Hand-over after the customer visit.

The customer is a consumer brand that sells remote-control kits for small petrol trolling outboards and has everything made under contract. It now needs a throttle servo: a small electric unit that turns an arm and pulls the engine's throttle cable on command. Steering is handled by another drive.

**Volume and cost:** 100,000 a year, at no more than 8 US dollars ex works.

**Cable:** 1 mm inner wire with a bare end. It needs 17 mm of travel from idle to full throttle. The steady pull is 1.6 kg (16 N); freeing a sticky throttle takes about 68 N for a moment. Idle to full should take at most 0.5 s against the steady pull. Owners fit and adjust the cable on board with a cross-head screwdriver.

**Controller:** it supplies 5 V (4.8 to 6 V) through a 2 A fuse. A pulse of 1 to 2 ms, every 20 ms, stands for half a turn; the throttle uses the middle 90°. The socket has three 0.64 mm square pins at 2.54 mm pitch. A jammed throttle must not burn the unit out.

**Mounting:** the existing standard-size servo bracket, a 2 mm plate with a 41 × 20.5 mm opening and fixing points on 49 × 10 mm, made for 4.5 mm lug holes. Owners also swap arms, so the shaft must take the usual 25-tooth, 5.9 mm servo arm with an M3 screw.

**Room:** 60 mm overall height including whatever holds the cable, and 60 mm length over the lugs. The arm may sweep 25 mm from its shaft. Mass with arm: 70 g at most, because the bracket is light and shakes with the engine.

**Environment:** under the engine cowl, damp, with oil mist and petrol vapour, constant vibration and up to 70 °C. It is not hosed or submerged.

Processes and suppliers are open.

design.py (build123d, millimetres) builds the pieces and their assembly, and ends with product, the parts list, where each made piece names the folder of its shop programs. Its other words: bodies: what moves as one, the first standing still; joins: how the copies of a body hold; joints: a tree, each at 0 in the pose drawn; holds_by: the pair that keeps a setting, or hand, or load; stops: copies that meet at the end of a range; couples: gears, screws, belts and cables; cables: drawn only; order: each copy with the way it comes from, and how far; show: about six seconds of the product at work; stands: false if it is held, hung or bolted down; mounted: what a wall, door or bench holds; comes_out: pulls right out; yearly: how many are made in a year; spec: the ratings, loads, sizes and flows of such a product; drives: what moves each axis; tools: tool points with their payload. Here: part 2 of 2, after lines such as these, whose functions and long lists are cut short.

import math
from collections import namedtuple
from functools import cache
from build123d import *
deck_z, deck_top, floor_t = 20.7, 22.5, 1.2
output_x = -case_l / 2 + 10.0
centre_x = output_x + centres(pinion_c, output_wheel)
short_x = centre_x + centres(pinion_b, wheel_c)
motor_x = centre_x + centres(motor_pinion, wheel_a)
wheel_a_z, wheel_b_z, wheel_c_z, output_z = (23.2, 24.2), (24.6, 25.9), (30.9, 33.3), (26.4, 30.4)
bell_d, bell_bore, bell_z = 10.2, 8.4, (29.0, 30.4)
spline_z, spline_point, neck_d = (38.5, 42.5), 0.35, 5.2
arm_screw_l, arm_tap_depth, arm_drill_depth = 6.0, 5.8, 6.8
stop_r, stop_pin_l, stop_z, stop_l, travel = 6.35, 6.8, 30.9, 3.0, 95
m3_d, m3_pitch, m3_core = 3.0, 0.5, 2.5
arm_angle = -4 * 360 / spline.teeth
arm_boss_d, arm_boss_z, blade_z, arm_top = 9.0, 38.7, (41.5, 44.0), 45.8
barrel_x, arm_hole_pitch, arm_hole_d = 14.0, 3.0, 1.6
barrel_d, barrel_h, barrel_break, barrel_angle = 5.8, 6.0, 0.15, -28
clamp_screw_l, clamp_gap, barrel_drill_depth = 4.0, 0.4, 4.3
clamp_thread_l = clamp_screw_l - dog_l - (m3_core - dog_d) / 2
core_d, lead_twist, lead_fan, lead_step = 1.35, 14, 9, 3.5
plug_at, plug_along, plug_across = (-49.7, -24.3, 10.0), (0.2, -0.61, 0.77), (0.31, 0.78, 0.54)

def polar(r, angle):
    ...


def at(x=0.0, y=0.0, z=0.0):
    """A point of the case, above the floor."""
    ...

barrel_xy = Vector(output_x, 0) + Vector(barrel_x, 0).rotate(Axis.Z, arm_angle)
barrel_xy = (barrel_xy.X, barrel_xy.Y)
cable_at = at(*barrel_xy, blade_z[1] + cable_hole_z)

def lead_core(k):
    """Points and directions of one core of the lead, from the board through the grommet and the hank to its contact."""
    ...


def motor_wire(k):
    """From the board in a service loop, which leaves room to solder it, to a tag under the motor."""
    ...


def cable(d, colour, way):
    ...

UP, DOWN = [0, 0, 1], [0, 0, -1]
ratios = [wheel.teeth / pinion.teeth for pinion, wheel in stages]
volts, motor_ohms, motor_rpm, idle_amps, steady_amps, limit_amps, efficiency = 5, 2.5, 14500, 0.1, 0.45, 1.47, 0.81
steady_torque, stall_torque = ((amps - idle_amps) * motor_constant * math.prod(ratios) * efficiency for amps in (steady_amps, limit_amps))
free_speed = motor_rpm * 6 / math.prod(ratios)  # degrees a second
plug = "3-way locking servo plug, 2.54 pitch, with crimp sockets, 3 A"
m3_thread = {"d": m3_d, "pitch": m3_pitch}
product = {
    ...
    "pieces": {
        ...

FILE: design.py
        "Motor screw": {"bought": "ISO7045 M1.6x3", "finish": "nickel"},
        # both M3 screws shake with the engine and are undone at each fitting, hence their patches
        "Arm screw": {"bought": "servo arm screw M3 x 6, small pan head, cross recess, locking patch", "finish": "nickel", "material": "steel",
                      "threads": [{"male": True, **m3_thread, "from": [0, 0, 0], "to": [0, 0, -arm_screw_l]}]},
        "Clamp screw": {"bought": "pan head screw JIS B 1111 M3 x 4, short dog point, cross recess, locking patch",
                        "finish": "chrome", "material": "steel",
                        "threads": [{"male": True, **m3_thread, "from": [0, 0, 0], "to": [0, 0, -clamp_thread_l]}]},
        "Barrel clip": {"bought": "DIN6799 2.3"},
        "Plug housing": {"bought": plug, "finish": "#1c1c1d plastic", "material": "PA6", "grams": 0.3},
        "Plug contact": {"bought": plug, "finish": "tin", "material": "phosphor bronze", "grams": 0.06},
    },
    "bodies": {
        "case": ["Middle case-1"],
        "output": ["Output gear-1", "Stop pin-1", "Arm-1", "Arm screw-1", "Potentiometer shaft-1",
                   "Bearing outer ring-1", "Bearing inner ring-2"],
        "gear C": ["Wheel C-1", "Pinion C-1"],
        "gear B": ["Wheel B-1", "Pinion B-1"],
        "gear A": ["Wheel A-1", "Pinion A-1"],
        "rotor": ["Motor rotor-1", "Motor pinion-1"],
        "barrel": ["Barrel-1", "Barrel clip-1"],
        "clamp screw": ["Clamp screw-1"],
    },
    "joins": [
        ["Label-1", "Top case-1", "glue"],
        ["Motor pinion-1", "Motor rotor-1", "press"],
        *[[f"Pinion {g}-1", f"Wheel {g}-1", "press"] for g in "ABC"],
        ["Stop pin-1", "Output gear-1", "press"],
        ["Potentiometer body-1", "Board-1", "solder"],  # by its three pins
        ["Barrel clip-1", "Barrel-1", "snap"],
        # press fits in nylon, backed by blind holes and shoulders
        ["Centre pin-1", "Middle case-1", "press"],
        ["Short pin-1", "Middle case-1", "press"],
        ["Bearing inner ring-1", "Middle case-1", "press"],
        ["Bearing outer ring-2", "Top case-1", "press"],
    ],
    "joints": [
        {"name": "output", "type": "hinge", "on": "case", "moves": "output", "at": at(output_x, 0, spline_z[0]), "axis": UP,
         "range": [-travel, travel]},
        {"name": "barrel", "type": "hinge", "on": "output", "moves": "barrel", "at": at(*barrel_xy, blade_z[1]), "axis": UP,
         "holds_by": "load"},
        {"name": "clamp", "type": "screw", "on": "barrel", "moves": "clamp screw", "at": at(*barrel_xy, blade_z[1] + barrel_h),
         "axis": UP, "pitch": m3_pitch, "range": [0, round((clamp_screw_l - clamp_gap) / m3_pitch * 360)], "comes_out": True},
        {"name": "gear C", "type": "hinge", "on": "case", "moves": "gear C", "at": at(centre_x, 0, wheel_c_z[0]), "axis": UP},
        {"name": "gear B", "type": "hinge", "on": "case", "moves": "gear B", "at": at(short_x, 0, bell_z[1]), "axis": UP},
        {"name": "gear A", "type": "hinge", "on": "case", "moves": "gear A", "at": at(centre_x, 0, wheel_a_z[1]), "axis": UP},
        {"name": "rotor", "type": "hinge", "on": "case", "moves": "rotor", "at": at(motor_x, 0, deck_z), "axis": UP},
    ],
    "stops": [{"joint": "output", "at": end, "between": ["Stop pin-1", "Top case-1"]} for end in (-travel, travel)],
    "couples": [
        {"follows": "gear C", "drive": "output", "ratio": -ratios[0], "between": ["Pinion C-1", "Output gear-1"]},
        {"follows": "gear B", "drive": "gear C", "ratio": -ratios[1], "between": ["Pinion B-1", "Wheel C-1"]},
        {"follows": "gear A", "drive": "gear B", "ratio": -ratios[2], "between": ["Pinion A-1", "Wheel B-1"]},
        {"follows": "rotor", "drive": "gear A", "ratio": -ratios[3], "between": ["Motor pinion-1", "Wheel A-1"]},
    ],
    "drives": [{"joint": "output", "by": ["Motor can-1", "Motor rotor-1"], "rated": round(steady_torque, 2),
                "peak": round(stall_torque, 2), "speed": round(free_speed), "brake": False}],
    # the payload is no weight, but the cable's steady pull of 16 N across the arm
    "tools": [{"on": "Barrel-1", "at": cable_at, "payload_kg": 1.6}],
    "stands": False, "mounted": ["Top case-1"],
    # Supply: 5 V (4.8 to 6), 1.5 A peak, from the throttle controller through the plug: red plus and brown ground, to J1.
    #   The controller holds the fuse and the idle button; the servo has no stop circuit, brake or fan.
    # Logic: 3.3 V, 10 mA, from the regulator U2 on the board.
    # Command: a 1 to 2 ms pulse on the orange core, J1 to the controller chip U1, which keeps the arm within 90 degrees of the middle.
    # Motor: bridge Q1 to Q4 (5 A, each leg interlocked, limited to 1.47 A by U1 on the shunt R6), J2, two red wires to its tags.
    #   When the arm is blocked for 2 s, U1 cuts the drive back to the steady 0.45 A, 0.5 W in the winding.
    # Potentiometer: 3.3 V, wiper and ground on its three pins, soldered in the pads RV1; the wiper goes to U1's analogue input.
    "cables": [
        *[cable(core_d, colour, lead_core(k)) for k, colour in ((-1, "#5e322c"), (0, "#f0340f"), (1, "#f9a01b"))],
        *[cable(1.0, "red", motor_wire(k)) for k in (0, 1)],
    ],
    "order": [
        {"put": ["Middle case-1"]},
        {"put": ["Centre pin-1", "Short pin-1"], "from": UP, "travel": 15},
        {"group": "motor", "steps": [{"put": ["Motor can-1", "Motor rotor-1"]}, {"put": ["Motor pinion-1"], "from": UP, "travel": 6}]},
        {"put": ["@motor"], "from": DOWN, "travel": 26},
        {"put": ["Motor screw-1", "Motor screw-2"], "from": UP, "travel": 10},
        {"group": "gear A", "steps": [{"put": ["Wheel A-1"]}, {"put": ["Pinion A-1"], "from": UP, "travel": 5}]},
        {"put": ["@gear A"], "from": UP, "travel": 14},
        {"put": ["Bearing inner ring-1", "Bearing outer ring-1"], "from": UP, "travel": 12},  # pressed by its inner ring
        {"put": ["Potentiometer body-1", "Potentiometer shaft-1"], "from": DOWN, "travel": 32},
        {"put": ["Sensor screw-1"], "from": DOWN, "travel": 22},
        # the board comes programmed, with its lead and motor wires; the pins and the motor's tags are then soldered from below
        {"put": ["Board-1"], "from": DOWN, "travel": 12},
        {"put": ["Board screw-1"], "from": DOWN, "travel": 14},
        {"put": ["Grommet-1"], "from": DOWN, "travel": 8},
        {"put": ["Plug housing-1", "Plug contact-1", "Plug contact-2", "Plug contact-3"], "from": list(plug_along), "travel": 10},
        {"group": "gear B", "steps": [{"put": ["Wheel B-1"]}, {"put": ["Pinion B-1"], "from": UP, "travel": 5}]},
        {"put": ["@gear B"], "from": UP, "travel": 14},
        {"group": "output", "steps": [{"put": ["Output gear-1"]}, {"put": ["Stop pin-1"], "from": UP, "travel": 18}]},
        # the sensor is centred first; its blade finds the slot before the gear meets the bearing
        {"put": ["@output"], "from": UP, "travel": 12},
        {"group": "gear C", "steps": [{"put": ["Wheel C-1"]}, {"put": ["Pinion C-1"], "from": DOWN, "travel": 5}]},
        {"put": ["@gear C"], "from": UP, "travel": 18},
        {"group": "top", "steps": [
            {"put": ["Top case-1"]},
            {"put": ["Bearing inner ring-2", "Bearing outer ring-2"], "from": DOWN, "travel": 12}]},  # pressed by its outer ring
        # teeth and pins are greased before the case is shut
        {"put": ["@top"], "from": UP, "travel": 20},
        {"put": ["Bottom cover-1"], "from": DOWN, "travel": 12},
        {"put": [f"Case screw-{k}" for k in (1, 2, 3, 4)], "from": DOWN, "travel": 34},
        {"put": ["Label-1"], "from": UP, "travel": 8},
        {"group": "arm", "steps": [
            {"put": ["Arm-1"]},
            {"put": ["Barrel-1"], "from": UP, "travel": 8},
            {"put": ["Barrel clip-1"], "from": [*polar(-1, math.radians(barrel_angle)), 0], "travel": 4},
            {"put": ["Clamp screw-1"], "from": UP, "travel": 6}]},
        {"put": ["@arm"], "from": UP, "travel": 8},
        {"put": ["Arm screw-1"], "from": UP, "travel": 10},
    ],
    "show": [
        {"move": {"clamp": 720}, "seconds": 0.6},
        {"move": {"clamp": 0}, "seconds": 0.6},
        *[{"move": {"output": angle, "barrel": -angle}, "seconds": seconds}
          for angle, seconds in ((-45, 0.6), (20, 0.8), (45, 0.5), (-90, 1.1), (90, 1.5), (0, 0.8))],
    ],
    "spec": {"grams": 59, "volts": volts,  # 55 g servo, 4 g arm and barrel
             "loads": [{"joint": "output", "newton_metres": round(stall_torque, 2)},
                       {"on": "Barrel-1", "at": cable_at, "newtons": round(1000 * stall_torque / barrel_x),
                        "way": [*polar(1, math.radians(arm_angle + 90)), 0]}]},
}
